**Hand-over note: visit to a hill-farming machinery ring**

The ring's members weed steep pasture by hand because tractors can't stand on it. They want a self-driving tracked robot that finds weeds and carries their own treatment tools. They'd take 20 a year. It is a middle-priced machine: cost matters, but a breakdown on the hill costs them more.

**Work**
- Carries 20 kg of tool and liquid, bolted down with M6 screws in two rows 200 mm apart.
- Works loaded on grass slopes up to 45 degrees, up and down, and clears 60 mm stones.
- Weeds at about 0.5 m/s and transfers at 0.7 m/s or more.
- Runs eight hours at an average of 180 W, which the members' 24 V chargers can put back overnight. They charge in unheated barns, in frost.

**Size**
- At most 1,250 mm long, 850 mm wide (sheep gateways) and 1,050 mm high.
- 120 kg without payload, for their quad trailers.

**Given equipment**
- Rugged 12 V laptop, 260 x 204 x 44 mm.
- Two forward action cameras with 1/4-20 threads and a sealed camera for the weeds.
- Satellite receiver, data radio and a compass that dislikes steel and motors.
- Recovery gear: a 50 mm ball coupling (ISO 1103) behind, 8 mm D shackles in front.

**Safety and upkeep**
- Emergency stops at the rear and by radio, plus one that a standing person can reach, at least 0.6 m above the ground as the standards ask.
- It must hold itself on the slope when power fails, yet be pushed or towed at a walk when dead, by someone out of its path.
- Hull to IP54. It is hosed down.
- Members repair it with spanners, a bench drill and parts from a farm dealer.

**Our side:** a small machinery firm with machining, sheet-metal, welding, woodworking and finishing shops, and the usual subcontractors for castings, mouldings, printed parts, springs, gears and electronics.

# The design

## What 45 degrees asks

I expect about 117 kg empty, so 137 kg loaded, or 1,340 N. With rolling resistance at a tenth of the load on the ground, the climb needs 1,340 x (0.707 + 0.071) = 1,043 N, or 520 N per track. Other load cases:

- **Wheel:** half the loaded weight on one wheel, doubled for bumps: 1,340 N.
- **Track:** a stone caught between track and wheel.
- **Parking:** 1,340 x 0.707 = 950 N down the slope without power.

## Main choices

| Question | Chosen | Weighed against it | Why that loses |
|---|---|---|---|
| Drive | Motor and wheel gearbox on the sprocket's axis | Motor higher up, with a chain | A shaft, two bearings, a seal and a chain adjuster more per side |
| Underside | Deep only at the motors | 72 mm above the ground throughout | Grounds on tussocks along its whole length |
| Energy | Two lithium iron phosphate batteries with built-in heaters | Sealed lead | Charges in frost unheated, but weighs 21 kg more, which makes the robot 138 kg |
| Idler | Swing arm on a cross shaft | Slide in a slot | The slot lets mud into the hull |

## Fitting the drive across the hull

A 12-tooth sprocket on a 60 mm pitch moves the track 720 mm a turn, a pitch radius of 115 mm. The climb needs 520 N x 0.115 m = 60 N m at each sprocket. A 1.9 N m motor through 45:1 at 92% gives 78 N m. The gearbox is rated at 120. At 3,000 rpm the robot does 0.8 m/s.

From its joint to the hull's middle each motor has 186 mm. Motor, brake and encoder take 125 + 33 + 18 = 176 mm, so the tails stand 20 mm apart. The 86 mm motor goes in through the side plate's 90 mm bore. The gearbox sits outside, where air cools it, and carries the sprocket on its own bearings.

The sprocket's axis is 135 mm above the ground, so the motor reaches down to 92 mm and the floor there lies at 72 mm. Ahead of the ramp the belly rises to 164 mm.

## Hanging the wheels under a high belly

The road wheels' axles are 107 mm up, below the belly. Two round cross beams, 40 x 3 mm, carry them on 10 mm arms, with bolted feet under the hull's sides. The feet take each wheel's load straight above its arm. The wheel stands 95 mm outboard of the arm, which bends the beam by up to 1,340 N x 0.095 m = 127 N m. Over a section modulus of 3,000 mm³ that is 42 MPa. The axle is stressed more: 1,340 N x 90 mm over the 785 mm³ of its 20 mm root is 154 MPa, so it is made of 42CrMo4. The idler's axle gets more from the track at full recoil: about 3,300 N x 52 mm, or 219 MPa. Both have sharp shoulders, whose fatigue has to be worked out.

The wheels are unsprung, which 0.8 m/s allows. Each runs on two sealed 6204 bearings, which a farm dealer stocks.

## Keeping the track on over stones

Each idler sits on an arm that a jack screw pushes forward from a die spring. Preload is (89 - 71) mm x 91 N/mm = 1,640 N. That holds about 1,050 N in the track, above the 520 N it must pull. After 15 mm of recoil the spring gives 3,000 N and the track about 1,750 N. Its two runs then load the gearbox with 3.5 kN, against 5 kN rated.

One ground tube crosses the hull and carries both arms, so their overhung load doesn't bend the thin sides. The jack moves the idler 30 mm back to fit a track and 10 mm forward for wear.

## Eight hours from a shallow hull

Two 12.8 V, 75 Ah batteries hold 1.92 kWh, of which I use 80%, 1,536 Wh. Electronics and released brakes are rated at 85 W, without the converter's loss. Level grass takes 134 N x 0.5 m/s / 0.76 = 88 W. That makes 173 W; at the 180 W asked for, the charge lasts 8.5 hours.

Lead batteries of this size weigh 21 kg apiece. Lithium iron phosphate halves that, but mustn't be charged below freezing, so each battery has a heater built in. They cost more, and have to be tested with the members' chargers in frost.

The 190 mm cases stand half on the belly and half over the step behind it. Between bulkheads and under clamp bars they can't shift on a slope. Cables pass them in a duct along each side. Battery leads are 16 mm², for 58 A with both motors at rated torque. The driver and safety relay sit on a low shelf ahead, whose ledges lead heat into the hull's sides.

## Stopping, and moving it dead

Spring-applied 4 N m brakes hold 4 x 45 = 180 N m at each sprocket. Parking needs 950 / 2 x 0.115 = 55.

A two-channel safety relay cuts the brake coils and commands a quick stop. Half a second later it removes motor torque. The radio stop's hand transmitter is bought with its receiver and goes with each robot. Its button latches, and the receiver also stops the robot when the signal is lost. A sprung handle on the rear wall frees both brakes only while held. Its eye takes a cord, so that someone can pull it from beside the track. A shunt regulator keeps a towed machine's motors from raising the supply above 30 V. It also takes the current that full or cold batteries refuse on a descent: at 25° and 0.8 m/s up to 1,340 x (0.423 - 0.091) x 0.8 = 356 W. Its resistor is rated for 1.8 kW for 10 s only. At 356 W those 18 kJ come in 50 s, or 40 m, so a longer descent needs a resistor that takes 356 W continuously, or a lower speed, and has to be tested.

## A rack for other people's kit

A rack of 15 mm wide steel tube carries the deck, and six M6 rivet nuts take the tool. The compass stands on a beech rod, 300 mm above the rack. Its two steel screws must be calibrated out.

## Pieces and processes for 20 a year

No mould or die pays at this volume, so shapes come from sheet, bar and tube.

| Pieces | Material | Process | What it asks |
|---|---|---|---|
| Belly, sides, floor, bulkheads, lid | Aluminium 5052-H32 | Laser; belly folded; TIG, except lid | 5 mm bend radius; the sides' M4 threads cut after welding |
| Side plates | 5052-H32, 6 mm | Laser, bored, tapped | One H8 bore |
| Rims, clamp bosses, jack lugs | Aluminium 6063-T6 | Sawn bar | Square ends |
| Wheels, hubs, guide discs | Aluminium 6061-T6 | Turned, drilled | Round shapes; N7 bearing seats in the hubs |
| Idler arms | 6061-T6 | Milled | Alike on both faces, so one shape fits both sides |
| Sprockets | Steel S355, 8 mm | Laser | Flat; guide discs add the width |
| Axle beams, arms | S355 | Sawn tube; laser; MIG | Drain holes |
| Stub and idler axles | 42CrMo4 | Turned | h7 bearing seat |
| Pivot shaft; spring plungers | S355 tube; C45 | Turned, shaft ground | One diameter for all four bushes |
| Rack | Steel S235 | Sawn tube, MIG | Mitred corners |
| Deck, base board; mast | Plywood; beech | Routed; sawn | Varnish |

Tracks, gearmotors, bearings, springs and all electrics but the interface board are bought.

## Building it and getting back in

1. Weld and coat hull, beams and rack.
2. Bolt on the beams and side plates, then push in the gearmotors from outside. Their plugs go in from above.
3. Fit sprockets, pivot shaft, tensioners and wheels. Lever the tracks on with the idlers drawn back.
4. Fit the rear-wall controls, wired shelf and batteries.
5. Close the lid, then add rack, deck and mast.

For service the lid lifts off with the rack on it, because the base board has holes over the lid screws it covers. Cable loops allow 200 mm of lift.

## Check against the brief

| Target | Verdict |
|---|---|
| 1,250 x 850 x 1,050 mm | Met: 1,121 (ball cap to track, idlers fully forward) x 752 x 924 |
| 120 kg | Not shown: 138 with lead batteries, less 42 / 2, is 117, an estimate just 3 kg under the limit; the pieces' masses have to be added up, and the robot weighed |
| 20 kg, M6 rows 200 apart | Rows met. The load stands on four spacers on a 3 mm lid, which lies 1.1 mm above the battery clamp screws: its sag over bumps has to be worked out and tested, and if it touches, the lid needs ribs |
| Climb 45° | Torque met, 78 against 60 N m. Grip **missed** on wet grass: it needs a coefficient of 1.0, more than that gives rubber; on dry grass to be tested |
| Descend 45° | **Missed:** nose first it is limited to 35°; steeper ground is left in reverse |
| 60 mm stones | Met on firm ground: 72 |
| 0.7 m/s | Met: 0.8 |
| 8 h at 180 W, 24 V | 8.5 h at 180 W calculated; to be tested. The socket's 20 A puts 1,440 Wh back in about 3 hours; what current the members' chargers give has to be asked |
| Charging in frost | Heaters built in; to be tested with the members' chargers |
| Given equipment | Each unit has its place; the compass's accuracy is to be tested |
| Recovery fittings | Fitted; the pull is to be tested |
| Stops | Rear stop and radio receiver fitted, hand transmitter supplied, its range to be tested; upper stop at 628 mm |
| Holds without power | Brakes met, 180 against 55 N m; grip as in the climb, **missed** on wet grass and to be tested on dry |
| Moved dead | Release fitted; pushing effort to be tested |
| IP54, hosing | To be tested; deck units are only as tight as bought, so their makers must confirm that they stand a hose, or they need a cover |
| Farm repair | Bolted, with standard bearings. **Missed** for gearmotors, driver, batteries and tracks, which are specialist stock: the ring has yet to say whether spares kept on its farms would do |
| Middle price | Not costed; parts and labour have to be priced before release |

The slope is the real compromise. I put the loaded centre of mass 415 mm from the hull's rear and 273 mm up. The front road wheels stand at 690, so it tips forward at atan(275 / 273) = 45°. Backward it tips at 52°. A 40 mm hollow under the sprockets, 334 mm behind the middle wheels, uses up that margin in a 45° climb, so such ground must be even, climbed slowly and left in reverse. Care alone won't prevent a fall: before release it must get a braked winch, anchored uphill, that pulls with 950 N on the front eyes or, nose first, on the tow ball above 35° and wherever grass won't hold it. Both sit above the centre of mass, at 286 and 370 mm, so the line stops sliding and tipping; its strength and anchorage have to be worked out, and moving it costs the members time. The model doesn't have the winch yet.

design.py (build123d, millimetres) builds the pieces and their assembly, and ends with product, the parts list, where each made piece names the folder of its shop programs. Its other words: bodies: what moves as one, the first standing still; joins: how the copies of a body hold; joints: a tree, each at 0 in the pose drawn; stops: copies that meet at the end of a range; couples: gears, screws, belts and cables; followers: pushed along until they touch; rolls: how it runs on the floor; springs: their two ends; cables: drawn only; order: each copy with the way it comes from, and how far; show: about six seconds of the product at work; along: threaded on before the wire is fixed; carries: the load of its use; yearly: how many are made in a year; spec: the ratings, loads, sizes and flows of such a product; drives: what moves each axis; tools: tool points with their payload; tolerances: datums, sizes and fits that matter, by piece. Part 1 of 4:

FILE: design.py
"""Tracked weeding robot. X runs forward from the hull's rear face, Y to the left, Z up from the ground."""

import math

from build123d import *


SIDES = (-1, 1)  # right, left
CLEAR = {3: 3.4, 4: 4.5, 5: 5.5, 6: 6.6, 8: 9, 10: 11, 12: 13, 16: 17}
PITCH = {3: 0.5, 4: 0.7, 5: 0.8, 6: 1, 8: 1.25, 10: 1.5, 12: 1.75, 16: 2, 20: 2.5}
LEAD_IN = 0.5
VENT_D, DRAIN_D = 3, 8  # vents and drains of welded tubes

# Hull
HULL_L, HULL_HALF = 950, 200
WALL, BEND_R = 4, 5
INSIDE = HULL_HALF - WALL
# Side plates, beam feet, tow eyes, tow ball and board spacers seat metal on metal, bedded in polyurethane sealant
RING_T, RING_SET = 1, 0.8  # sealing rings of the panel fittings: as sold, as squeezed
BONDED = {4: (4.5, 7, 1), 6: (6.7, 11, 1), 8: (8.7, 14, 1), 10: (10.7, 16, 1.5), 16: (16.7, 24, 1.5)}  # bonded seals under the heads of screws that enter the hull
LIMITER = {4: (4.3, 7, 2), 6: (6.4, 9, 2)}  # spacers in the foam gaskets, on which the screws tighten
RIM_Z, LID_Z, LID_T, GASKET_T = 375, 377, 3, 3  # the foam gasket is squeezed by a third
TOP = LID_Z + LID_T
FLOOR_Z, BELLY_Z, CHIN_Z = 72, 164, 252
RAMP_X, BELLY_X, CHIN_X = 182, 280, 890
HULL_LINE = [(0, RIM_Z), (0, FLOOR_Z), (RAMP_X, FLOOR_Z), (BELLY_X, BELLY_Z), (CHIN_X, BELLY_Z), (HULL_L, CHIN_Z), (HULL_L, RIM_Z)]
DECK_IN = BELLY_Z + WALL
BAR_W, BAR_T, WELD_GAP = 16, 10, 1.5  # rim rails
RIM_L = HULL_L - 2 * (WALL + WELD_GAP)
OPENING = INSIDE - BAR_W
RIM_HOLES = [220 * k for k in range(-2, 3)]
LID_SCREWS = [(HULL_L / 2 + x, s * (INSIDE - BAR_W / 2)) for x in RIM_HOLES for s in SIDES] + [(WALL + BAR_W / 2, 0), (HULL_L - WALL - BAR_W / 2, 0)]
LAMP_Y, LAMP_Z, LAMP_D = 162, 345, 16
LAMP_CLIP_X, CLIP_OFF, CLIP_PITCH = 840, 6, 8  # clip of the lamp leads
EYE_Y, EYE_Z, EYE_D, EYE_L, EYE_FLATS, EYE_SHANK, SHACKLE_X = 160, 286, 28, 30, 16, 26, 18
EYE_SHOULDER, EYE_HOLE, EYE_RUN_OUT = 6, 8.5, 3
EYE_X, LAMP_X = HULL_L, HULL_L + RING_SET
EYE_PLATE, HITCH_BAR = (40, 40, 4), (356, 40, 12)  # the bar spreads the tow over the rear wall, nearly to the sides
HITCH_Y, HITCH_Z, HITCH_T, BALL_X, BALL_Z = 45, 336, 12, -102, 370  # ISO 1103 ball on a two-bolt flange at 90 centres
HITCH_FLANGE = (2 * HITCH_Y + 40, 50)

# On the rear wall, as (y, z)
ISOLATOR_AT, CHARGE_AT, RELEASE_AT, BREATHER_AT, STOP_AT = (-132, 275), (-70, 257), (0, 235), (66, 257), (132, 275)
ISOLATOR, ISOLATOR_SPINDLE, CHARGE_L = (44, 42, 46), (10, 22), 26
MUSHROOM_D, STOP_BEZEL, STOP_L, STOP_STROKE = 40, (30, 10), 40, 5
# Every panel fitting has an M22 x 1.5 neck with four flats, and is keyed in the usual cut-out of quarter-turn latches
PANEL_D, PANEL_FLATS, PANEL_HOLE, BARREL_L, BARREL_R = 22, 20, (22.5, 20.2), 16, 9.5

# Tracks: rubber, 160 x 60 x 39
TRACK_Y, TRACK_W, LINKS, LINK = 296, 160, 39, 60
CARCASS, TREAD, CORD, SAG_R = 11, 16, 6.6, 20000  # the cords lie CORD outside the inner face
HORN_GAP, HORN_H, WINDOW = 40, 24, (27, 14)
TEETH, SPROCKET_R, SPROCKET_T, TOOTH = 12, 108, 8, (23, 11, 10)  # tooth: root, tip, height
WHEEL_R, WHEEL_W, WHEEL_RIM, WEB_AT, WEB_T = 80, 36, 7, 24, 5
AXLE = (66, SPROCKET_R + CARCASS + TREAD)
ROAD_X, ROAD_Z = (400, 690), WHEEL_R + CARCASS + TREAD
IDLER = (874, 297)
WHEELS = [(ROAD_X[0], ROAD_Z), (ROAD_X[1], ROAD_Z), IDLER]
HUB_PCD, HUB_FLANGE_D, HUB_FLANGE_T = 85, 105, 8
HUB_BOLTS = [(HUB_PCD / 2 * math.cos(math.radians(a)), HUB_PCD / 2 * math.sin(math.radians(a))) for a in range(45, 360, 90)]

# Wheel hubs on stub axles, with 6204 bearings
BEARING_BORE, BEARING_D, BEARING_W, INNER_RING_D = 20, 47, 14, 28.6
BEARING_SEAT, SEAT_RELIEF = 46.98, 0.2  # N7; the outer bearing stops on the spacer, short of its shoulder
HUB_D, HUB_L, HUB_Y, SPACER_D, SPACER_BORE = 58, 52, TRACK_Y - 30, 26, 20.5
WHEEL_Y = TRACK_Y - WHEEL_W / 2
HUB_FACE = WHEEL_Y + WEB_AT - HUB_Y
STUB_Y, STUB_D, STUB_COLLAR, STUB_FLATS = 206, 28, (41, 8), 36
STUB_TAIL, STUB_PLAIN, IDLER_PLAIN, STUB_NOSE = 40, 9, 4, 24  # the tail is plain only where it lies in its hole
STUB_SHOULDER, STUB_SEAT = HUB_Y - STUB_Y, HUB_L - 0.5
THICK_WASHER = (13, 30, 6)  # DIN 7349 M12

# Axle beams of round tube under the belly, welded all round to the arms and along both sides to the feet
BEAM, BEAM_WALL, BEAM_LEAD, ARM_T = 40, 3, 80, STUB_Y - INSIDE
FOOT, FOOT_X, FOOT_Y = (162, 52, 4), 53, 178  # from the axle; it bears under the hull's side, straight above the arm
FOOT_HOLES = [(BEAM_LEAD - FOOT_X + e * 40, -14) for e in SIDES]  # on both sides of the beam, and clear of the batteries
FOOT_Z = BELLY_Z - FOOT[2]
BEAM_Z = FOOT_Z - BEAM / 2
BEAM_BOLTS = [(x + FOOT_X + u, s * (FOOT_Y + v)) for x in ROAD_X for s in SIDES for u, v in FOOT_HOLES]

# Tensioners: each idler's boss swings on a shaft that crosses the hull, and a jack screw pushes it forward from a preloaded recoil spring
TAKE_UP, RECOIL = (-30, 10), 15
PIVOT, SHAFT_TUBE, SHAFT_D, SHAFT_HOLE = (IDLER[0] - 10, 228), (30, 3), 29.92, 30.3
BUSH, BUSH_FLANGE, BUSH_TIGHT, COLLAR = (30, 34, 16), (42, 2), 0.07, (30, 45, 12)  # ISO 3547 flanged bush, pressed in an H7 bore; set collar
BOSS_D, BOSS_L, NOSE_R, NECK_R, EAR_R, BOSS_RELIEF = 112, 42, 26, 25, 24, (20.5, 5)
BOSS_Y = HULL_HALF + BUSH_FLANGE[1] + BOSS_L
COLLAR_Y = BOSS_Y + BUSH_FLANGE[1] + 0.1
SHAFT_HALF, IDLER_SHOULDER = round(COLLAR_Y + COLLAR[2] + 1), HUB_Y - BOSS_Y
PAD_T = 8  # the pad backs the hull's side between shaft and lug; it is seal-welded to the side and the rim
PAD_Y, PAD_LINE = INSIDE - PAD_T, [(696, 262), (850, 198), (886, 198), (890, 246), (764, RIM_Z - BAR_T), (712, RIM_Z - BAR_T), (696, 345)]
LUG, LUG_X, LUG_Y, LUG_PLAY, LUG_HOLE = (20, 40), 719, (PAD_Y - 5, 246), 0.2, 17  # it stands through side and pad
JACK_L, JACK_Y, JACK_NUT, JACK_THREAD = 60, HULL_HALF + 24, 6, 57
# ISO 10243 die spring on a 20 mm rod. Its 1,640 N of preload hold 1,050 N in the track, more than a 45 degree climb asks. A 20 mm stone
# presses it 10 mm, and the track's tension stays under 1,800 N (3.6 kN on the gearbox); the whole recoil frees 24 mm of track.
SPRING, SPRING_FREE, SPRING_L, SPRING_RATE = (20, 40), 89, 71, 91
SPRING_X, SEAT_T = LUG_X + LUG[0] / 2, 4
PLUNGER_PILOT, PLUNGER_TAIL, PLUNGER_RUN_OUT = 16, 32, 3  # the pilot has room to rock as the boss swings; the tail is long enough to draw the spring down
SEAT_X = SPRING_X + SPRING_L + SEAT_T

# Side plates
PLATE_T, PLATE_X, PLATE_TOP = 6, (2, 198), 326
PLATE_Y = HULL_HALF + PLATE_T
PLATE_BOLTS = [(26, 298), (164, 298), (164, 100)]
PLATE_SCREWS = [(x, PLATE_TOP - 10) for x in range(12, 189, 44)] + [(188, z) for z in (228, 184, 140, 98)] + [(12, 274), (12, 237), (12, 200), (140, 84)]

# Track drive: a planetary wheel gearbox is piloted in the side plate and carries the sprocket; its motor lies across the hull's floor
RATIO, GEAR_D, GEAR_L, GEAR_FLANGE, GEAR_PILOT, GEAR_INPUT = 45, 96, 64, (108, 10), 90, 20
GEAR_STUDS = [(a * 44, b * 44) for a in SIDES for b in SIDES]  # they also clamp the side plate all round the hull's opening
O_RING, O_GROOVE = (94, 2.5), (3.3, 1.9)
SPROCKET_Y, SPROCKET_PILOT = TRACK_Y - SPROCKET_T / 2, 42
SPROCKET_HOLES = (77, 9, 44)  # lightening holes between the discs: radius, number, size
GUIDE_W, GUIDE_WEB, GUIDE_RIM = (WHEEL_W - SPROCKET_T) / 2, 4, 18  # a disc on each side makes the sprocket as wide as a wheel
OUTPUT_D, OUTPUT_FACE, CARRIER_D, WHEEL_STUD_L = 102, SPROCKET_Y - GUIDE_WEB - PLATE_Y, 60, 28
OUTPUT_NOSE = OUTPUT_FACE + SPROCKET_T + 2 * GUIDE_WEB + 2
MOTOR_Y, MOTOR_D, MOTOR_L, MOTOR_FLANGE, MOTOR_SHAFT = PLATE_Y - GEAR_INPUT, 86, 125, 10, 12
MOTOR_BOLTS = [(a * 26, b * 26) for a in SIDES for b in SIDES]
BRAKE_D, BRAKE_L, ENCODER_D, ENCODER_L = 84, 33, 40, 18
BRAKE_BOLTS = [(36 * math.cos(math.radians(a)), 36 * math.sin(math.radians(a))) for a in (30, 150, 270)]
ENCODER_BOLTS = [(s * 25, 0) for s in SIDES]
# Motor, brake and encoder have sunk sockets, so the gearmotor passes the side plate's bore without leads; the plugs go in from above
# Each plug: its size, and its socket's floor above the motor's axis and along it from the motor's face
PLUGS = {"Motor plug": ((26, 12, 24), 31, 100), "Brake plug": ((12, 8, 18), 32, MOTOR_L + 7), "Encoder plug": ((14, 6, 18), 18, MOTOR_L + BRAKE_L + 9)}
LATCH, LATCH_GAP, BARB, BARB_Z, PLUG_PLAY = (0.8, 4, 12), 1.2, 0.5, 7.5, 0.1

# Brake release: a sprung handle on the rear wall spreads both brakes' levers with a cam, only while it is held. Its eye takes a cord,
# so that it is pulled from beside the left track, out of the robot's path
YOKE_PIVOT, YOKE_TOP, LEVER_SWING = (28, 24), MOTOR_D / 2, 12  # pivot: above the brake's axis, and along it
LEVER_D, LEVER_L, LEVER_THREAD, LEVER_RUN_OUT, TOMMY = 10, 92, 10, 2, (4, 87)
LEVER_Y = MOTOR_Y - MOTOR_L - YOKE_PIVOT[1]
RELEASE_TURN, RELEASE_ARM, CAM_T, CAM_SQUARE = 45, 70, 8, 8
CAM_LOBES = [((-6, -13), 37, -62, 70), ((2, 23), 33, 136, 52)]  # centre, radius, start, sweep: both still rise at the end of the turn, so the brakes push the cam back
CAM_X = AXLE[0] - CAM_T / 2

# Batteries: EN 50342 L3 cases, as far aft as the controls in the lid allow
BATTERY, BATTERY_X, BATTERY_PLAY, POLE, POLE_H = (278, 175, 190), 277, 2, (119, 52), 170
BULKHEAD_GAP = BATTERY[0] / 2 + BATTERY_PLAY
BAY_L, BAY_Z = 2 * (BULKHEAD_GAP + WALL + 5), DECK_IN + WALL
MAT, MAT_X, PAD = (40, 340, 2), [BATTERY_X + 118 * k for k in (-1, 0, 1)], (260, 20, 2)  # solid rubber; the side pads just touch the largest case
BATTERY_Y, BATTERY_Z = BATTERY[1] / 2, BAY_Z + MAT[2]
BATTERY_TOP = BATTERY_Z + BATTERY[2]
BULKHEAD_TOP, POLE_NOTCH = BATTERY_TOP - 6, (110, 24)
# The clamp bars are screwed down tight on their bosses; two firm sponge pads under each press with 300 N apiece. A low case stands on a second mat
CLAMP_BOSS, CLAMP_BOSS_L, CLAMP_THREAD, CLAMP_BAR, KERB = 16, 40, 16, (30, 6), (PAD[0], 6, PAD[1])
CLAMP_PAD, CLAMP_PAD_X, PAD_SQUEEZED = (50, CLAMP_BAR[0], 4), 112, 2.6
CLAMP_HOLE, CLAMP_Z = BULKHEAD_GAP + WALL + CLAMP_BOSS / 2, BATTERY_TOP + PAD_SQUEEZED
CLAMP_SCREWS = [(BATTERY_X + e * CLAMP_HOLE, s * BATTERY_Y) for e in SIDES for s in SIDES]
DUCT, DUCT_WALL, DUCT_TAPE, DUCT_Z = (280, 17, 80), 1.5, (12, 1), 246  # trunking with a snap-on cover takes the cables past the batteries, from bulkhead to bulkhead
DUCT_Y = INSIDE - DUCT_TAPE[1] - DUCT[1] / 2

# Power shelf, low in the front bay; its ledges lead the driver's heat into the hull's sides
SHELF_X, SHELF_HALF, SHELF_Z, SHELF_T, LEDGE, LEDGE_X = (480, 764), 174, 192, 4, (136, 40, 8), 615
SHELF_TOP = SHELF_Z + SHELF_T
LEDGE_HOLE = (54, 166)
SHELF_SCREWS = [(LEDGE_X + e * LEDGE_HOLE[0], s * LEDGE_HOLE[1]) for s in SIDES for e in SIDES]
# Each unit: its middle, its size, and its two feet's distance from the middle along X
UNITS = {
    "Fuse holder": ((542, -135), (92, 44, 16), 53),
    "Contactor": ((650, -125), (56, 44, 46), 35),
    "Motor driver": ((560, 0), (100, 140, 30), 57),
    "Fuse block": ((655, -55), (40, 44, 28), 27),
    "Converter": ((700, 15), (60, 40, 22), 35),
    "Stop receiver": ((720, -55), (26, 36, 18), 19),
    "Safety relay": ((726, -118), (45, 75, 85), 30),
    "Shunt regulator": ((548, 118), (100, 70, 46), 57),
}
UNIT_SCREWS = [(x + e * foot, y) for (x, y), _, foot in UNITS.values() for e in SIDES]
FUSE_STUD, DRIVER_STUD, STUD_H, MOTOR_PLUG = 30, (35, 35), 14, (45, 16)
PCB, PCB_CORNER, PCB_AT, PCB_STANDOFF = (130, 100, 1.6), 3, (682, 104), 8
PCB_HOLES = [(a * (PCB[0] / 2 - 5), b * (PCB[1] / 2 - 5)) for a in SIDES for b in SIDES]
PCB_Z = SHELF_Z + PCB_STANDOFF + SHELF_T
# Keyed sockets on the interface board: place of each
SOCKETS = {"supply": (-44, -42), "deck": (-26, -42), "stop": (-8, -42), "radio": (9, -42), "safety": (33, -42), "driver": (57, -31),
           "panel": (57, -14), "right brake": (57, 9), "left brake": (57, 27), "right lamp": (26, 42), "left lamp": (42, 42)}

# Control plate
CONTROL, CONTROL_AT, CONTROL_OPENING = (96, 150, 3), (106, -71), (70, 130)
CONTROL_SCREWS = [(a * 42, b * 66) for a in SIDES for b in SIDES]
CONTROL_Z, CLINCH_D = TOP + LIMITER[4][2], 5.4  # on foam, over clinch nuts
CONTROL_TOP = CONTROL_Z + CONTROL[2]
SWITCH_Z, NECK_H, STEM_D, STEM_COLLAR, START_STROKE = CONTROL_TOP - RING_SET, 7, 12, -5, 2
SWITCH, SWITCH_FLANGE, DECK_SOCKET = (24, 28), (28, 3), (28, 28, 24)  # bodies behind the plate
MODE_AT, START_AT, SOCKET_AT, STOP_AERIAL_AT = (98, -113), (101, -73), (87, -27), (128, -33)

# Base board and rack
SPACER_H, BOARD_SPACER_D, STUD_L = 12, 20, 45
BOARD_X, BOARD_Y, BOARD_T = (462, 932), (-178, 206), 12
STUDS = [(x, s * y) for x, y in ((496, 142), (920, 163)) for s in SIDES]
KEY_WAY_D, KEY_WAYS = 13, [(x, y) for x, y in LID_SCREWS if y > 0 and x > BOARD_X[0]]  # the lid comes off with the rack on it
BOARD_WINDOW, BOARD_WINDOWS = (158, 250), [(594, 0), (782, 0)]  # under the tray
BOARD_Z = TOP + SPACER_H
TRAY_X, TRAY_LEFT, TRAY_T, TRAY_LIP = (462, 904), 204, 1.5, 13
TRAY_Z = BOARD_Z + BOARD_T
TUBE, TUBE_WALL, RAIL_H = 15, 1.5, 25
RACK_L, RACK_W, RACK_X, CROSS_X = 414, 320, 677, (640, 712)
RACK_Z = TRAY_Z + TRAY_T
POSTS = [(RACK_X + e * RACK_L / 2, s * RACK_W / 2) for e in SIDES for s in SIDES]
POST_L, POST_VENT, RAIL_SCREW, PILOT = 156, 20, 160, 3.3
RAIL_VENT = 105  # the lower frame is vented for welding, and screws shut the holes
SLEEVE_D, SLEEVE_HOLE, SLEEVE_L = 10, 10.2, RAIL_H - TUBE_WALL  # keeps the rack bolt from crushing the rail
RACK_BOLTS = [(RACK_X, s * RACK_W / 2) for s in SIDES]
RACK_SCREWS = [(RACK_X + e * RAIL_SCREW, s * RACK_W / 2) for s in SIDES for e in SIDES]
POST_Z = RACK_Z + RAIL_H
RIVET_NUT, PAYLOAD_Y = (9, 15), 100  # the payload is bolted to six M6 rivet nuts, toward the rear of the rack
PAYLOAD_NUTS = [(x, s * PAYLOAD_Y) for x in (POSTS[0][0], *CROSS_X) for s in SIDES]
PAYLOAD_X = (POSTS[0][0] + CROSS_X[1]) / 2
DECK, DECK_Z = (420, 330, 6), POST_Z + POST_L + TUBE
DECK_TOP = DECK_Z + DECK[2]
DECK_SCREW, TAB, TAB_HOLE = 90, (20, 18, 4), 9  # tabs under the deck
DECK_SCREWS = [(RACK_X + e * DECK_SCREW, s * ((RACK_W - TUBE) / 2 - TAB_HOLE)) for s in SIDES for e in SIDES]
TOP_STOP_AT, STOP_BRACKET, TOP_STOP_Z = (430, 50), (48, 4), DECK_Z - 4  # a second stop faces up behind the laptop, over 600 above the ground

# On the deck
LAPTOP, LAPTOP_AT, LAPTOP_LID = (204, 260, 44), (582, -8), 14
LAPTOP_FEET = [(a * 70, b * 100) for a in SIDES for b in SIDES]
JUNCTION, JUNCTION_AT, JUNCTION_EAR, EAR_T = (110, 44, TUBE), (LAPTOP_AT[0], LAPTOP_AT[1] + LAPTOP_FEET[0][1]), LAPTOP_FEET[-1][0], 2
GLAND_D, GLAND_L, GLANDS = 12, 14, [18 * k - 45 for k in range(6)]
CLIP_X, CLIP_Y, CLIP_W, CLIP_T, CLIP_FOOT, CLIP_REACH = 687, -114, 40, 2, 24, 38
CLIP_SCREWS = [(CLIP_X + 16, CLIP_Y + s * 11) for s in SIDES]
HOOD, HOOD_AT, HOOD_WALL, HOOD_FEET = (76, 106, 90), (742, -6), 2, [(-30, -45), (30, 45)]
RADIO, RADIO_FEET = (44, 72, 58), [(0, -24), (0, 24)]
AERIAL_Z, AERIAL_L = 46, 146
AERIALS = [(28, -HOOD[1] / 2, -90), (-HOOD[0] / 2, 43, 180), (8, HOOD[1] / 2, 90)]  # on the hood's wall, and the way it faces
PUCK_AT, SENDER_AT, PAIR_FEET = (748, -104), (732, 92), [(-12, 0), (12, 0)]
CAMERA_X, CAMERA_Y, CAMERA_PLATE, CAMERA_PIVOT, CAMERA_TILT = 826, 108, (80, 80, 3), 15, 25
TRIPOD_D, TRIPOD_PITCH, TRIPOD_L, TRIPOD_HOLE = 6.35, 1.27, 16, 7  # 1/4-20 UNC
CAMERA_PLATE_SCREWS = [(-31, -31), (31, 31)]
DISC_X, DISC_D, DISC_FLAT, DISC_RISE, DISC_T, DISC_BEND = 902, 146, 116, 5, 2, 6
DISC_BOLTS = [(858, s * 14) for s in SIDES]
YOKE_W, YOKE_L, YOKE_DROP, YOKE_T, WEED_DROP, WEED_TILT = 54, 30, 53, 2, 44, 15
MAST_D, MAST_TOP, MAST_CAP = 14, 902, (52, 52, 9)
MAST_BOLT, MAST_BAND, BAND = 40, 146, (8, 0.6)  # up the post: a bolt, and a band where the mast is bent most
MAST_AT = (POSTS[1][0] - TUBE / 2 - MAST_D / 2, POSTS[1][1])
MAST_L = MAST_TOP - RACK_Z
COMPASS_FEET = [(-17, 0), (17, 0)]
STRAP_W, STRAP_T, STRAP_Y, STRAP_END_Y, TAIL_Y = 50, 1.5, -150, 60, -132

LOW = (Align.CENTER, Align.CENTER, Align.MIN)
HIGH = (Align.CENTER, Align.CENTER, Align.MAX)
UP, DOWN, FORE, AFT, RIGHT = (0, 0, 1), (0, 0, -1), (1, 0, 0), (-1, 0, 0), (0, -1, 0)


# ---- Sketches that several pieces share

def section(points):
    """The half section of a round piece from (radius, z) corners."""
    with BuildSketch(Plane.XZ) as half:
        Polygon(*points, align=None)
    return half.sketch


def turn_at(a, b, c):
    """Degrees by which the line a, b, c turns left at b."""
    return Vector(c[0] - b[0], c[1] - b[1]).get_signed_angle(Vector(b[0] - a[0], b[1] - a[1]))


def corner(sketch, point):
    return sketch.vertices().sort_by_distance((*point, 0))[0]


def bent(line, t, r):
    """The edge view of a bent sheet: one face follows the line, and the metal lies to its left."""
    points = [Vector(*p) for p in line]
    lefts = [(b - a).normalized().rotate(Axis.Z, 90) for a, b in zip(points, points[1:])]
    mitres = [lefts[0], *((a + b) / (1 + a.dot(b)) for a, b in zip(lefts, lefts[1:])), lefts[-1]]
    other = [((p + m * t).X, (p + m * t).Y) for p, m in zip(points, mitres)]
    with BuildSketch() as edge:
        Polygon(*line, *other[::-1], align=None)
        for k in range(1, len(line) - 1):
            outer, inner = (line[k], other[k]) if turn_at(*line[k - 1:k + 2]) > 0 else (other[k], line[k])
            fillet(corner(edge, outer), r + t)
            fillet(corner(edge, inner), r)
    return Plane.XZ * edge.sketch


def tube_section(w, h, wall):
    with BuildSketch() as ring:
        RectangleRounded(w, h, wall + 0.5)
        RectangleRounded(w - 2 * wall, h - 2 * wall, 0.5, mode=Mode.SUBTRACT)
    return ring.sketch


def mitres(length):
    """What two 45 degree cuts take from a tube along X, whose long side is at +Y."""
    with BuildSketch() as waste:
        for e in SIDES:
            Polygon(*[(e * (length / 2 + x), y) for x, y in ((-TUBE, -TUBE), (TUBE, -TUBE), (TUBE, TUBE))][::e], align=None)
    return waste.sketch


def d_section(d):
    """A motor shaft's section, with its flat."""
    with BuildSketch() as shaft:
        Circle(d / 2)
        with Locations((d - 1, 0)):
            Rectangle(d, d, mode=Mode.SUBTRACT)
    return shaft.sketch


def keyed(d=PANEL_D, flats=PANEL_FLATS):
    """The section of a panel fitting's neck, or of its hole."""
    with BuildSketch() as neck:
        Circle(d / 2)
        Rectangle(flats, flats, mode=Mode.INTERSECT)
    return neck.sketch


def tapped_end(d, depth, z, way):
    """Corners of a blind tapped hole, from its mouth at z to the drill's point."""
    core, drilled = (d - PITCH[d]) / 2, depth + 4 * PITCH[d]
    return [(d / 2, z), (d / 2, z + way * depth), (core, z + way * depth), (core, z + way * drilled), (0, z + way * (drilled + 0.6 * core))]


# ---- Hull of TIG-welded aluminium, its lid and its towing gear

def make_hull_side():
    with BuildPart() as side:
        with BuildSketch() as outline:
            Polygon(*HULL_LINE, align=None)
            for k in range(1, len(HULL_LINE) - 1):
                fillet(corner(outline, HULL_LINE[k]), BEND_R + WALL * (turn_at(*HULL_LINE[k - 1:k + 2]) > 0))
            with Locations(AXLE):  # the motor passes here
                Circle(GEAR_PILOT / 2 + 1, mode=Mode.SUBTRACT)
                with Locations(*GEAR_STUDS):
                    Circle(CLEAR[8] / 2, mode=Mode.SUBTRACT)
            with Locations(PIVOT):
                Circle(SHAFT_HOLE / 2, mode=Mode.SUBTRACT)
            with Locations((LUG_X, IDLER[1])):
                Rectangle(LUG[0] + LUG_PLAY, LUG[1] + LUG_PLAY, mode=Mode.SUBTRACT)
            with Locations(*PLATE_BOLTS):
                Circle(CLEAR[10] / 2, mode=Mode.SUBTRACT)
            with Locations(*PLATE_SCREWS):  # M4
                Circle(2, mode=Mode.SUBTRACT)
        extrude(amount=WALL)
    return side.part


def make_hull_belly():
    """Rear wall, floor, ramp, belly, chin and front plate in one folded strip."""
    with BuildPart() as belly:
        extrude(bent(HULL_LINE, WALL, BEND_R), INSIDE, both=True)
        with BuildSketch(Plane.YZ.offset(HULL_L - WALL)):
            with Locations(*[(s * LAMP_Y, LAMP_Z) for s in SIDES]):
                Circle(LAMP_D / 2 + 0.25)
            with Locations(*[(s * EYE_Y, EYE_Z) for s in SIDES]):
                Circle(CLEAR[12] / 2)
        with BuildSketch(Plane.YZ):
            with Locations(*[(s * HITCH_Y, HITCH_Z) for s in SIDES]):
                Circle(CLEAR[16] / 2)
            with Locations(ISOLATOR_AT, CHARGE_AT, RELEASE_AT, STOP_AT):
                add(keyed(*PANEL_HOLE))
            with Locations(BREATHER_AT):
                Circle(6.25)
        with BuildSketch(Plane.XY.offset(BELLY_Z)):
            with Locations(*BEAM_BOLTS):
                Circle(CLEAR[8] / 2)
        extrude(amount=WALL, mode=Mode.SUBTRACT)
    return belly.part


def make_long_rim():
    with BuildPart() as rail:
        Box(RIM_L, BAR_W, BAR_T)
        with Locations(*[(x, 0) for x in RIM_HOLES]):
            Hole(3)  # M6
    return rail.part


def make_cross_rim():
    with BuildPart() as rail:
        Box(2 * OPENING, BAR_W, BAR_T)
        Hole(3)  # M6
    return rail.part


def make_battery_floor():
    """Lies on the belly, and carries the batteries' rear ends over the motor well."""
    with BuildPart() as floor:
        with BuildSketch():
            Rectangle(BAY_L, 2 * INSIDE)
            with Locations(*[((x - BATTERY_X) / 2, s * BATTERY_Y) for x in MAT_X[::2] for s in SIDES]):
                RectangleRounded(72, 130, 20, mode=Mode.SUBTRACT)
        extrude(amount=WALL)
    return floor.part


def make_bulkhead():
    high = BULKHEAD_TOP - BAY_Z
    with BuildPart() as wall:
        with BuildSketch():
            Rectangle(2 * INSIDE, high, align=(Align.CENTER, Align.MIN))
            with Locations((0, high)):
                RectangleRounded(POLE_NOTCH[0], 2 * POLE_NOTCH[1], 10, mode=Mode.SUBTRACT)
            with Locations(*[(s * INSIDE, DUCT_Z - BAY_Z) for s in SIDES]):
                RectangleRounded(2 * (DUCT[1] + DUCT_TAPE[1] + 1), DUCT[2] + 2, 2, mode=Mode.SUBTRACT)
            with Locations(*[(s * BATTERY_Y, 80) for s in SIDES]):
                RectangleRounded(126, 100, 20, mode=Mode.SUBTRACT)
            with Locations((0, RELEASE_AT[1] - BAY_Z)):  # way to the release cam's screw
                Circle(11, mode=Mode.SUBTRACT)
        extrude(amount=WALL)
    return wall.part


def make_clamp_boss():
    with BuildPart() as boss:
        Box(CLAMP_BOSS, CLAMP_BOSS, CLAMP_BOSS_L, align=HIGH)
        revolve(section([(0, 0), *tapped_end(6, CLAMP_THREAD, 0, -1)]), Axis.Z, mode=Mode.SUBTRACT)
    return boss.part


def make_battery_kerb():
    with BuildPart() as kerb:
        Box(*KERB)
    return kerb.part


def make_shelf_ledge():
    with BuildPart() as ledge:
        with BuildSketch():
            Rectangle(*LEDGE[:2], align=(Align.CENTER, Align.MAX))
            with Locations(*[(e * LEDGE_HOLE[0], LEDGE_HOLE[1] - INSIDE) for e in SIDES]):
                Circle(3, mode=Mode.SUBTRACT)  # M6
        extrude(amount=LEDGE[2])
    return ledge.part


def make_idler_pad():
    with BuildPart() as pad:
        with BuildSketch() as outline:
            Polygon(*PAD_LINE, align=None)
            fillet(outline.vertices().filter_by_position(Axis.Y, 0, RIM_Z - BAR_T - 1), 10)
            with Locations(PIVOT):
                Circle(SHAFT_HOLE / 2, mode=Mode.SUBTRACT)
            with Locations((LUG_X, IDLER[1])):
                Rectangle(LUG[0] + LUG_PLAY, LUG[1] + LUG_PLAY, mode=Mode.SUBTRACT)
        extrude(amount=PAD_T)
    return pad.part


def make_jack_lug():
    with BuildPart() as lug:
        with BuildSketch(Plane.XY.offset(LUG_Y[0] - JACK_Y)):
            Rectangle(*LUG)
        extrude(amount=LUG_Y[1] - LUG_Y[0])
        Cylinder(LUG_HOLE / 2, LUG[0], rotation=(0, 90, 0), mode=Mode.SUBTRACT)  # guides the plunger
    return lug.part


def make_lid_gasket():
    with BuildPart() as gasket:
        with BuildSketch():
            with Locations((HULL_L / 2, 0)):
                RectangleRounded(HULL_L, 2 * HULL_HALF, 3)
                RectangleRounded(HULL_L - 2 * (WALL + BAR_W), 2 * OPENING, 3, mode=Mode.SUBTRACT)
            with Locations(*LID_SCREWS):
                Circle(LIMITER[6][1] / 2 - 0.25, mode=Mode.SUBTRACT)  # the foam grips the spacers
        extrude(amount=GASKET_T)
    return gasket.part


def make_lid():
    with BuildPart() as lid:
        with BuildSketch():
            with Locations((HULL_L / 2, 0)):
                RectangleRounded(HULL_L, 2 * HULL_HALF, 3)
            with Locations(*LID_SCREWS):
                Circle(CLEAR[6] / 2, mode=Mode.SUBTRACT)
            with Locations(*STUDS):  # for clinch studs
                Circle(3, mode=Mode.SUBTRACT)
            with Locations(CONTROL_AT):
                RectangleRounded(*CONTROL_OPENING, 4, mode=Mode.SUBTRACT)
                with Locations(*CONTROL_SCREWS):
                    Circle(CLINCH_D / 2, mode=Mode.SUBTRACT)
        extrude(amount=LID_T)
    return lid.part


def make_control_gasket():
    with BuildPart() as gasket:
        with BuildSketch():
            RectangleRounded(*CONTROL[:2], 3)
            RectangleRounded(*CONTROL_OPENING, 4, mode=Mode.SUBTRACT)
            with Locations(*CONTROL_SCREWS):
                Circle(LIMITER[4][1] / 2 + 0.25, mode=Mode.SUBTRACT)
        extrude(amount=GASKET_T)
    return gasket.part


def make_control_plate():
    with BuildPart() as plate:
        with BuildSketch():
            with Locations(CONTROL_AT):
                RectangleRounded(*CONTROL[:2], 3)
                with Locations(*CONTROL_SCREWS):
                    Circle(CLEAR[4] / 2, mode=Mode.SUBTRACT)
            with Locations(MODE_AT, START_AT, SOCKET_AT):
                add(keyed(*PANEL_HOLE), mode=Mode.SUBTRACT)
            with Locations(STOP_AERIAL_AT):
                Circle(CLEAR[6] / 2, mode=Mode.SUBTRACT)
        extrude(amount=CONTROL[2])
    return plate.part


def tow_eye_section():
    r = EYE_D / 2
    return [(0, -EYE_SHANK), (5, -EYE_SHANK), (6, 1 - EYE_SHANK), (6, 0), (r, 0), (r, EYE_L - 8), (r - 2, EYE_L - 3), (r - 6, EYE_L), (0, EYE_L)]


def make_tow_eye():
    with BuildPart() as eye:
        revolve(section(tow_eye_section()), Axis.Z)
        with Locations(*[(0, s * (EYE_FLATS / 2 + 5), EYE_SHOULDER) for s in SIDES]):
            Box(EYE_D, 10, EYE_L, align=LOW, mode=Mode.SUBTRACT)
        with Locations((0, 0, SHACKLE_X)):
            Cylinder(EYE_HOLE / 2, EYE_D, rotation=(90, 0, 0), mode=Mode.SUBTRACT)
    return eye.part


def make_eye_plate():
    with BuildPart() as plate:
        with BuildSketch():
            RectangleRounded(*EYE_PLATE[:2], 5)
            Circle(CLEAR[12] / 2, mode=Mode.SUBTRACT)
        extrude(amount=EYE_PLATE[2])
    return plate.part


def make_hitch_bar():
    with BuildPart() as bar:
        Box(*HITCH_BAR)
        with Locations(*[(s * HITCH_Y, 0) for s in SIDES]):
            Hole(CLEAR[16] / 2)
    return bar.part


# ---- Track drive

def make_side_plate():
    low = FLOOR_Z + 2
    rise = (PLATE_X[1] - RAMP_X) * (BELLY_Z - FLOOR_Z) / (BELLY_X - RAMP_X)
    with BuildPart() as plate:
        with BuildSketch() as outline:
            Polygon((PLATE_X[0], low), (RAMP_X, low), (PLATE_X[1], low + rise), (PLATE_X[1], PLATE_TOP), (PLATE_X[0], PLATE_TOP), align=None)
            fillet(outline.vertices(), 7)
            with Locations(*PLATE_BOLTS):
                Circle(CLEAR[10] / 2, mode=Mode.SUBTRACT)
            with Locations(*PLATE_SCREWS):
                Circle(CLEAR[4] / 2, mode=Mode.SUBTRACT)
        extrude(amount=PLATE_T)
        with Locations(AXLE):
            Hole(GEAR_PILOT / 2)  # H8 for the gearbox's pilot
            with Locations(*GEAR_STUDS):
                Hole(4)  # M8
    return plate.part


def guide_disc_section():
    bore, rim, r, c = SPROCKET_PILOT / 2 + 0.05, SPROCKET_R - GUIDE_RIM, SPROCKET_R, LEAD_IN
    return [(bore, 0), (r, 0), (r, GUIDE_W - 2), (r - 2, GUIDE_W), (rim, GUIDE_W), (rim - 6, GUIDE_WEB), (bore + c, GUIDE_WEB), (bore, GUIDE_WEB - c)]


def make_guide_disc():
    """Carries the track beside the teeth, and steers it by its horns."""
    with BuildPart() as disc:
        revolve(section(guide_disc_section()), Axis.Z)
        with Locations(*HUB_BOLTS):
            Hole(CLEAR[8] / 2)
    return disc.part


def make_sprocket():
    root, tip, high = TOOTH
    with BuildPart() as sprocket:
        with BuildSketch():
            Circle(SPROCKET_R)
            with PolarLocations(SPROCKET_R, TEETH):
                Polygon((-2, -root / 2 - 1), (high, -tip / 2), (high, tip / 2), (-2, root / 2 + 1), align=None)
            Circle(SPROCKET_PILOT / 2 + 0.15, mode=Mode.SUBTRACT)
            with PolarLocations(*SPROCKET_HOLES[:2]):
                Circle(SPROCKET_HOLES[2] / 2, mode=Mode.SUBTRACT)
            with Locations(*HUB_BOLTS):
                Circle(CLEAR[8] / 2, mode=Mode.SUBTRACT)
        extrude(amount=SPROCKET_T)
    return sprocket.part


def brake_lever_section():
    r = LEVER_D / 2
    return [(0, -LEVER_THREAD), (3.2, -LEVER_THREAD), (4, 0.8 - LEVER_THREAD), (4, 0), (r, 0), (r, LEVER_L - 1), (r - 1, LEVER_L), (0, LEVER_L)]


def make_brake_lever():
    """Screws into its brake's release yoke once the gearmotor is in."""
    with BuildPart() as lever:
        revolve(section(brake_lever_section()), Axis.Z)
        with Locations((0, 0, TOMMY[1])):  # for a tommy bar
            Cylinder(TOMMY[0] / 2, LEVER_D, rotation=(0, 90, 0), mode=Mode.SUBTRACT)
    return lever.part


def make_release_cam():
    with BuildPart() as cam:
        with BuildSketch() as outline:
            with BuildLine():
                left, right = [CenterArc(*lobe) for lobe in CAM_LOBES]
                Line(left @ 1, right @ 0)
                Line(right @ 1, left @ 0)
            make_face()
            fillet(outline.vertices(), 3)
            Rectangle(CAM_SQUARE + 0.2, CAM_SQUARE + 0.2, mode=Mode.SUBTRACT)
        extrude(amount=CAM_T)
    return cam.part


# ---- Road wheels, idlers and tensioners

def wheel_section():
    r, rim, bore, w = WHEEL_R, WHEEL_R - WHEEL_RIM, HUB_D / 2, WHEEL_W
    groove = [(r, w / 2 - 6), (r - 3, w / 2 - 6), (r - 3, w / 2 + 6), (r, w / 2 + 6)]
    return [(bore, WEB_AT + LEAD_IN), (bore + LEAD_IN, WEB_AT), (rim - 3, WEB_AT), (rim, WEB_AT - 3), (rim, 0), (r - 2, 0), (r, 2), *groove,
            (r, w - 2), (r - 2, w), (rim, w), (rim - 3, WEB_AT + WEB_T), (bore, WEB_AT + WEB_T)]


def make_wheel():
    with BuildPart() as wheel:
        revolve(section(wheel_section()), Axis.Z)
        with Locations(*HUB_BOLTS):
            Hole(CLEAR[8] / 2)
    return wheel.part


def wheel_hub_section():
    seat, r, flange, c = BEARING_SEAT / 2, HUB_D / 2 - 0.04, HUB_FLANGE_D / 2, LEAD_IN
    back, waist, floor = HUB_FACE - HUB_FLANGE_T, seat - 3, HUB_L - BEARING_W - SEAT_RELIEF
    return [(seat, c), (seat + c, 0), (r - c, 0), (r, c), (r, back), (flange, back), (flange, HUB_FACE), (r, HUB_FACE), (r, HUB_L - c), (r - c, HUB_L),
            (seat + c, HUB_L), (seat, HUB_L - c), (seat, floor), (waist, floor), (waist, BEARING_W), (seat, BEARING_W)]


def make_wheel_hub():
    with BuildPart() as hub:
        revolve(section(wheel_hub_section()), Axis.Z)
        with Locations(*HUB_BOLTS):
            Hole(CLEAR[8] / 2)
    return hub.part


def make_bearing_spacer():
    with BuildPart() as spacer:
        Cylinder(SPACER_D / 2, HUB_L - 2 * BEARING_W, align=LOW)
        Hole(SPACER_BORE / 2)
    return spacer.part


def axle_section(shoulder):
    """M20 at the tail, a collar, the seat of two 6204 bearings, M12 at the nose."""
    collar, seat, seat_end = STUB_COLLAR[0] / 2, BEARING_BORE / 2, shoulder + STUB_SEAT
    end = seat_end + STUB_NOSE
    return [(0, -STUB_TAIL), (8.2, -STUB_TAIL), (10, 1.8 - STUB_TAIL), (10, 0), (collar, 0), (collar, STUB_COLLAR[1]), (STUB_D / 2 + 3, STUB_COLLAR[1]), (STUB_D / 2, STUB_COLLAR[1] + 3),
            (STUB_D / 2, shoulder), (seat, shoulder), (seat, seat_end - 1), (seat - 1, seat_end), (6, seat_end), (6, end - 1.2), (4.8, end), (0, end)]


def make_stub_axle(shoulder=STUB_SHOULDER):
    with BuildPart() as axle:
        revolve(section(axle_section(shoulder)), Axis.Z)
        with BuildSketch():  # hexagon for the spanner
            Circle(STUB_D)
            RegularPolygon(STUB_FLATS / 2, 6, major_radius=False, mode=Mode.SUBTRACT)
        extrude(amount=STUB_COLLAR[1], mode=Mode.SUBTRACT)
    return axle.part


def make_idler_axle():
    return make_stub_axle(IDLER_SHOULDER)


def make_axle_beam():
    with BuildPart() as beam:
        with BuildSketch(Plane.YZ):
            Circle(BEAM / 2)
            Circle(BEAM / 2 - BEAM_WALL, mode=Mode.SUBTRACT)
        extrude(amount=INSIDE, both=True)
        Cylinder(DRAIN_D / 2, BEAM, align=HIGH, mode=Mode.SUBTRACT)
    return beam.part


def make_axle_arm():
    rise, top, front = BEAM_Z - ROAD_Z, FOOT_Z - ROAD_Z, BEAM_LEAD + BEAM / 2 + 6
    with BuildPart() as arm:
        with BuildSketch() as outline:
            Polygon((-24, -26), (22, -26), (front, rise - BEAM / 2 - 6), (front, top), (-24, top), align=None)
            fillet(outline.vertices().group_by(Axis.Y)[0], 22)
            fillet(outline.vertices().group_by(Axis.X)[-1].sort_by(Axis.Y)[0], 5)
            Circle(10.25, mode=Mode.SUBTRACT)
            with Locations((BEAM_LEAD, rise)):  # the beam can be hosed out
                RectangleRounded(BEAM - 18, BEAM - 18, 6, mode=Mode.SUBTRACT)
        extrude(amount=ARM_T)
    return arm.part


def make_beam_foot():
    with BuildPart() as foot:
        with BuildSketch():
            RectangleRounded(*FOOT[:2], 8)
            with Locations(*FOOT_HOLES):
                Circle(CLEAR[8] / 2, mode=Mode.SUBTRACT)
        extrude(amount=FOOT[2])
    return foot.part


def boss_outline():
    """About the idler's axis: a round front, an ear round the pivot, a hollow neck, and the nose on which the jack screw bears."""
    ear, front = Vector(*PIVOT) - Vector(*IDLER), BOSS_D / 2
    down, span, reach = ear.normalized(), ear.length, NOSE_R + NECK_R
    flank = down.rotate(Axis.Z, math.degrees(math.acos((front - EAR_R) / span)))
    neck = down.rotate(Axis.Z, -math.degrees(math.acos((reach**2 + span**2 - (EAR_R + NECK_R) ** 2) / (2 * reach * span))))
    heel, brow = ear + (neck * reach - ear).normalized() * EAR_R, Vector(0, NOSE_R).rotate(Axis.Z, 30)
    crown = Vector(math.sqrt(front**2 - NOSE_R**2), NOSE_R).rotate(Axis.Z, 30)
    with BuildSketch() as outline:
        with BuildLine():
            Line(brow, crown)
            RadiusArc(crown, flank * front, front)
            Line(flank * front, ear + flank * EAR_R)
            ThreePointArc(ear + flank * EAR_R, ear + down * EAR_R, heel)
            RadiusArc(heel, neck * NOSE_R, -NECK_R)
            RadiusArc(neck * NOSE_R, brow, NOSE_R)
        make_face()
        fillet(corner(outline, (crown.X, crown.Y)), 10)
    return outline.sketch


def make_idler_boss():
    """A swing arm, alike on both faces, so that it serves either side. The idler's axle is screwed into it with thread lock."""
    with BuildPart() as boss:
        extrude(boss_outline(), BOSS_L, dir=UP)
        with Locations((PIVOT[0] - IDLER[0], PIVOT[1] - IDLER[1])):
            Hole(BUSH[1] / 2)
        chamfer([edge for edge in boss.edges().filter_by(GeomType.CIRCLE) if edge.is_closed], LEAD_IN)
        Hole(10)  # M20
        with Locations((0, 0, BOSS_RELIEF[1] / 2), (0, 0, BOSS_L - BOSS_RELIEF[1] / 2)):
            Cylinder(BOSS_RELIEF[0] / 2, BOSS_RELIEF[1], mode=Mode.SUBTRACT)
    return boss.part


def make_pivot_shaft():
    """Carries both bosses, and takes their overhung load off the hull's sides."""
    with BuildPart() as shaft:
        Cylinder(SHAFT_D / 2, 2 * SHAFT_HALF)
        chamfer(shaft.edges().filter_by(GeomType.CIRCLE), 2 * LEAD_IN)
        Hole(SHAFT_TUBE[0] / 2 - SHAFT_TUBE[1])
    return shaft.part


def spring_plunger_section():
    """From its front face: the spring's seat, its rod, whose shoulder ends the recoil, the pilot that slides in the lug, and an M12 tail."""
    rod, seat, pilot, c = SPRING[0] / 2, SPRING[1] / 2, PLUNGER_PILOT / 2, LEAD_IN
    shoulder, heel = SEAT_T + SPRING_L - RECOIL, SEAT_T + SPRING_L + LUG[0]
    end = heel + PLUNGER_TAIL
    return [(seat, 0), (seat, SEAT_T), (rod, SEAT_T), (rod, shoulder), (pilot, shoulder), (pilot, heel - c), (pilot - c, heel), (6, heel), (6, end - 1.2), (4.8, end), (0, end),
            *tapped_end(12, JACK_THREAD, 0, 1)[::-1]]


def make_spring_plunger():
    """Tapped M12 for the jack screw."""
    with BuildPart() as plunger:
        revolve(section(spring_plunger_section()), Axis.Z)
    return plunger.part


# ---- Battery bay and power shelf

def make_battery_mat():
    with BuildPart() as mat:
        with BuildSketch():
            RectangleRounded(*MAT[:2], 3)
        extrude(amount=MAT[2])
    return mat.part


def make_battery_pad():
    with BuildPart() as pad:
        with BuildSketch():
            RectangleRounded(*PAD[:2], 3)
        extrude(amount=PAD[2])
    return pad.part


def make_clamp_pad():
    with BuildPart() as pad:
        with BuildSketch():
            RectangleRounded(*CLAMP_PAD[:2], 3)
        extrude(amount=CLAMP_PAD[2])
    return pad.part


def make_clamp_bar():
    with BuildPart() as bar:
        Box(2 * CLAMP_HOLE + CLAMP_BOSS, *CLAMP_BAR)
        with Locations(*[(e * CLAMP_HOLE, 0) for e in SIDES]):
            Hole(CLEAR[6] / 2)
    return bar.part


def make_power_shelf():
    with BuildPart() as shelf:
        with BuildSketch():
            with Locations((sum(SHELF_X) / 2, 0)):
                RectangleRounded(SHELF_X[1] - SHELF_X[0], 2 * SHELF_HALF, 5)
            with Locations(*SHELF_SCREWS):
                Circle(CLEAR[6] / 2, mode=Mode.SUBTRACT)
            with Locations(*UNIT_SCREWS):  # M4
                Circle(2, mode=Mode.SUBTRACT)
            with Locations(PCB_AT):
                with Locations(*PCB_HOLES):  # for clinch standoffs
                    Circle(2.1, mode=Mode.SUBTRACT)
        extrude(amount=SHELF_T)
    return shelf.part


def make_interface_board():
    with BuildPart() as board:
        with BuildSketch():
            RectangleRounded(*PCB[:2], PCB_CORNER)
            with Locations(*PCB_HOLES):
                Circle(1.6, mode=Mode.SUBTRACT)
        extrude(amount=PCB[2])
    return board.part


# ---- Base board, and the rack of MIG-welded steel tube

def make_board_spacer():
    with BuildPart() as spacer:
        Cylinder(BOARD_SPACER_D / 2, SPACER_H, align=LOW)
        Hole(CLEAR[6] / 2)
    return spacer.part

def make_base_board():
    with BuildPart() as board:
        with BuildSketch():
            with Locations((sum(BOARD_X) / 2, sum(BOARD_Y) / 2)):
                Rectangle(BOARD_X[1] - BOARD_X[0], BOARD_Y[1] - BOARD_Y[0])
            with Locations(*STUDS, *RACK_BOLTS):
                Circle(CLEAR[6] / 2, mode=Mode.SUBTRACT)
            with Locations(*RACK_SCREWS):
                Circle(2.5, mode=Mode.SUBTRACT)
            with Locations(*KEY_WAYS):
                Circle(KEY_WAY_D / 2, mode=Mode.SUBTRACT)
            with Locations(*BOARD_WINDOWS):
                RectangleRounded(*BOARD_WINDOW, 20, mode=Mode.SUBTRACT)
        extrude(amount=BOARD_T)
    return board.part


TRAY_LINE = [(TRAY_LEFT, TRAY_T), (BOARD_Y[0] - 2 * TRAY_T, TRAY_T), (BOARD_Y[0] - 2 * TRAY_T, TRAY_T - TRAY_LIP)]


def make_tray():
    """Its X runs across the robot; the lip covers the board's right edge."""
    middle = sum(TRAY_X) / 2
    with BuildPart() as tray:
        extrude(bent(TRAY_LINE, TRAY_T, TRAY_T), (TRAY_X[1] - TRAY_X[0]) / 2, both=True)
        with Locations(*[(y, middle - x) for x, y in STUDS[:2] + RACK_BOLTS]):
            Hole(CLEAR[6] / 2)
        with Locations(*[(y, middle - x) for x, y in RACK_SCREWS]):
            Hole(2.5)
        with Locations(*[(y, middle - x) for x, y in KEY_WAYS if x < TRAY_X[1]]):
            Hole(KEY_WAY_D / 2)
    return tray.part


def make_lower_long_rail():
    with BuildPart() as rail:
        extrude(Plane.YZ * tube_section(TUBE, RAIL_H, TUBE_WALL), (RACK_L + TUBE) / 2, both=True)
        extrude(mitres(RACK_L), RAIL_H, both=True, mode=Mode.SUBTRACT)
        Hole(CLEAR[6] / 2)
        Cylinder(SLEEVE_HOLE / 2, RAIL_H, align=LOW, mode=Mode.SUBTRACT)
        with Locations(*[(e * RAIL_SCREW, 0) for e in SIDES]):
            Cylinder(PILOT / 2, RAIL_H, align=HIGH, mode=Mode.SUBTRACT)
        with Locations(*[Pos(e * RAIL_VENT, 0) * Rot(-90, 0, 0) for e in SIDES]):
            Cylinder(PILOT / 2, TUBE, align=LOW, mode=Mode.SUBTRACT)
    return rail.part


def make_crush_sleeve():
    with BuildPart() as sleeve:
        Cylinder(SLEEVE_D / 2, SLEEVE_L, align=LOW)
        Hole(CLEAR[6] / 2)
    return sleeve.part


def make_lower_front_rail():
    with BuildPart() as rail:
        extrude(Plane.YZ * tube_section(TUBE, RAIL_H, TUBE_WALL), (RACK_W + TUBE) / 2, both=True)
        extrude(mitres(RACK_W), RAIL_H, both=True, mode=Mode.SUBTRACT)
    return rail.part


def make_lower_rear_rail():
    with BuildPart() as rail:
        add(make_lower_front_rail())
        with Locations((STRAP_END_Y, 0), (TAIL_Y, 0)):
            Cylinder(PILOT / 2, RAIL_H, align=LOW, mode=Mode.SUBTRACT)
        with Locations(*[(s * PAYLOAD_Y, 0) for s in SIDES]):
            Cylinder(RIVET_NUT[0] / 2, RAIL_H, align=LOW, mode=Mode.SUBTRACT)
    return rail.part


def make_cross_bar():
    with BuildPart() as bar:
        extrude(Plane.YZ * tube_section(TUBE, RAIL_H, TUBE_WALL), (RACK_W - TUBE) / 2, both=True)
        Cylinder(VENT_D / 2, RAIL_H, align=HIGH, mode=Mode.SUBTRACT)
        with Locations(*[(s * PAYLOAD_Y, 0) for s in SIDES]):
            Cylinder(RIVET_NUT[0] / 2, RAIL_H, align=LOW, mode=Mode.SUBTRACT)
    return bar.part


def make_post():
    with BuildPart() as post:
        extrude(Plane.YZ * tube_section(TUBE, TUBE, TUBE_WALL), POST_L)
        with Locations((POST_VENT, 0)):
            Cylinder(VENT_D / 2, TUBE, align=HIGH, mode=Mode.SUBTRACT)
    return post.part


def make_mast_post():
    with BuildPart() as post:
        extrude(Plane.YZ * tube_section(TUBE, TUBE, TUBE_WALL), POST_L)
        with Locations((MAST_BOLT, 0)):
            Hole(CLEAR[4] / 2)
    return post.part


def make_upper_long_rail():
    with BuildPart() as rail:
        extrude(Plane.YZ * tube_section(TUBE, TUBE, TUBE_WALL), (RACK_L + TUBE) / 2, both=True)
        extrude(mitres(RACK_L), TUBE, both=True, mode=Mode.SUBTRACT)
    return rail.part


def make_deck_tab():
    with BuildPart() as tab:
        with BuildSketch() as outline:
            with Locations((0, TAB_HOLE)):
                Rectangle(*TAB[:2], align=(Align.CENTER, Align.MAX))
            fillet(outline.vertices().group_by(Axis.Y)[0], 5)
            Circle(2, mode=Mode.SUBTRACT)  # M4
        extrude(amount=TAB[2])
    return tab.part


def make_stop_bracket():
    wide, thick = STOP_BRACKET
    with BuildPart() as bracket:
        with BuildSketch():
            Circle(wide / 2)
            Rectangle(POSTS[0][0] - TUBE / 2 - TOP_STOP_AT[0], wide, align=(Align.MIN, Align.CENTER))
            add(keyed(*PANEL_HOLE), mode=Mode.SUBTRACT)
        extrude(amount=thick)
    return bracket.part


def make_upper_front_rail():
    with BuildPart() as rail:
        extrude(Plane.YZ * tube_section(TUBE, TUBE, TUBE_WALL), (RACK_W + TUBE) / 2, both=True)
        extrude(mitres(RACK_W), TUBE, both=True, mode=Mode.SUBTRACT)
    return rail.part


def make_upper_rear_rail():
    with BuildPart() as rail:
        add(make_upper_front_rail())
        with Locations(Pos(STRAP_Y, 0, 0) * Rot(-90, 0, 0)):
            Cylinder(PILOT / 2, TUBE, align=LOW, mode=Mode.SUBTRACT)
    return rail.part


# ---- Deck and mast

def around(middle, places):
    return [(middle[0] + x, middle[1] + y) for x, y in places]


CAMERAS = [(CAMERA_X, s * CAMERA_Y) for s in SIDES]
UNDER_DECK = around(LAPTOP_AT, LAPTOP_FEET) + around(HOOD_AT, HOOD_FEET + RADIO_FEET) + around(PUCK_AT, PAIR_FEET) + around(SENDER_AT, PAIR_FEET)
DECK_BOLTS = [p for c in CAMERAS for p in around(c, CAMERA_PLATE_SCREWS)]
DECK_CABLE_HOLE, DECK_PEG = (814, 8), (484, -146)


def make_deck():
    with BuildPart() as deck:
        with BuildSketch():
            with Locations((RACK_X, 0)):
                RectangleRounded(*DECK[:2], 4)
            with Locations(*UNDER_DECK, *DECK_BOLTS, *DISC_BOLTS, *CLIP_SCREWS, *DECK_SCREWS, DECK_PEG):
                Circle(CLEAR[4] / 2, mode=Mode.SUBTRACT)
            with Locations(*CAMERAS):
                Circle(TRIPOD_HOLE / 2, mode=Mode.SUBTRACT)
            with Locations(DECK_CABLE_HOLE):
                Circle(8, mode=Mode.SUBTRACT)
        extrude(amount=DECK[2])
    return deck.part


def make_camera_plate():
    with BuildPart() as plate:
        with BuildSketch():
            RectangleRounded(*CAMERA_PLATE[:2], 2)
            Circle(TRIPOD_HOLE / 2, mode=Mode.SUBTRACT)
            with Locations(*CAMERA_PLATE_SCREWS):
                Circle(CLEAR[4] / 2, mode=Mode.SUBTRACT)
        extrude(amount=CAMERA_PLATE[2])
    return plate.part


CLIP_LINE = [(-CLIP_REACH, LAPTOP[2]), (0, LAPTOP[2]), (0, 0), (CLIP_FOOT, 0)]


def make_puck_bracket():
    """Holds the laptop's lid shut and carries the satellite aerial."""
    with BuildPart() as bracket:
        extrude(bent(CLIP_LINE, CLIP_T, CLIP_T), CLIP_W / 2, both=True)
        with Locations(*[(x - CLIP_X, y - CLIP_Y) for x, y in CLIP_SCREWS]):
            Hole(CLEAR[4] / 2)
    return bracket.part


def disc_face():
    """The upper face of the dish, from its middle to its rim."""
    return [(0, DISC_T), (DISC_FLAT / 2, DISC_T), (DISC_D / 2, DISC_T + DISC_RISE)]


def make_sun_disc():
    """Shades the weed camera."""
    with BuildPart() as disc:
        revolve(bent(disc_face()[::-1], DISC_T, DISC_BEND), Axis.Z)
        with Locations(*[(x - DISC_X, y) for x, y in DISC_BOLTS]):
            Hole(CLEAR[4] / 2)
    return disc.part


YOKE_LINE = [(YOKE_W / 2 + YOKE_T, -YOKE_DROP), (YOKE_W / 2 + YOKE_T, 0), (-YOKE_W / 2 - YOKE_T, 0), (-YOKE_W / 2 - YOKE_T, -YOKE_DROP)]


def make_camera_yoke():
    with BuildPart() as yoke:
        extrude(bent(YOKE_LINE, YOKE_T, YOKE_T), YOKE_L / 2, both=True)
        with Locations(*[(y, 0) for _, y in DISC_BOLTS]):
            Hole(CLEAR[4] / 2)
        with Locations(Pos(0, 0, -WEED_DROP) * Rot(0, 90, 0)):
            Hole(CLEAR[6] / 2)
    return yoke.part


def make_mast():
    with BuildPart() as mast:
        Cylinder(MAST_D / 2, MAST_L, align=LOW)
        with Locations(Pos(0, 0, RAIL_H + MAST_BOLT) * Rot(0, 90, 0)):
            Hole(CLEAR[4] / 2)
    return mast.part


def make_mast_cap():
    with BuildPart() as cap:
        with BuildSketch():
            RectangleRounded(*MAST_CAP[:2], 2)
            Circle(MAST_D / 2 + 0.05, mode=Mode.SUBTRACT)
            with Locations(*COMPASS_FEET):
                Circle(CLEAR[4] / 2, mode=Mode.SUBTRACT)
        extrude(amount=MAST_CAP[2])
    return cap.part


# ---- Bought: tracks

def track_path():
    """The line of the cords as (start, end, centre or None, radius), clockwise from the sprocket's underside; the sagging top run has a negative radius."""
    big, small = SPROCKET_R + CORD, WHEEL_R + CORD
    rear, front, road = Vector(*AXLE), Vector(*IDLER), Vector(*WHEELS[1])
    span = (front - rear).length
    swing = math.acos(((SAG_R + big) ** 2 + span**2 - (SAG_R + small) ** 2) / (2 * (SAG_R + big) * span))
    sag = rear + (front - rear).normalized().rotate(Axis.Z, math.degrees(swing)) * (SAG_R + big)
    down, chin = Vector(0, -1), (front - road).normalized().rotate(Axis.Z, -90)
    p = [rear + down * big, rear + (sag - rear).normalized() * big, front + (sag - front).normalized() * small, front + chin * small, road + chin * small, road + down * small]
    return [(p[0], p[1], rear, big), (p[1], p[2], sag, -SAG_R), (p[2], p[3], front, small), (p[3], p[4], None, 0), (p[4], p[5], road, small), (p[5], p[0], None, 0)]


def run_length(a, b, centre, r):
    if centre is None:
        return (b - a).length
    return math.radians((a - centre).get_signed_angle(b - centre) * math.copysign(1, r) % 360) * abs(r)


def on_track(s, out=0.0):
    """The place s along the cords and out from them; its X runs along the track and its Y outward."""
    for a, b, centre, r in track_path():
        if s <= run_length(a, b, centre, r) + 1e-6:
            break
        s -= run_length(a, b, centre, r)
    if centre is None:
        way = (b - a).normalized()
        point = a + way * s
    else:
        point = centre + (a - centre).rotate(Axis.Z, -math.degrees(s / r))
        way = ((point - centre) / r).rotate(Axis.Z, -90)
    return Location(Plane(point + way.rotate(Axis.Z, 90) * out, x_dir=way, z_dir=UP))


def track_face(out):
    with BuildSketch() as face:
        with BuildLine():
            s = 0
            for run in track_path():
                points = [on_track(s + f * run_length(*run), out).position for f in (0, 0.5, 1)]
                Line(points[0], points[2]) if run[2] is None else ThreePointArc(*points)
                s += run_length(*run)
        make_face()
    return face.sketch
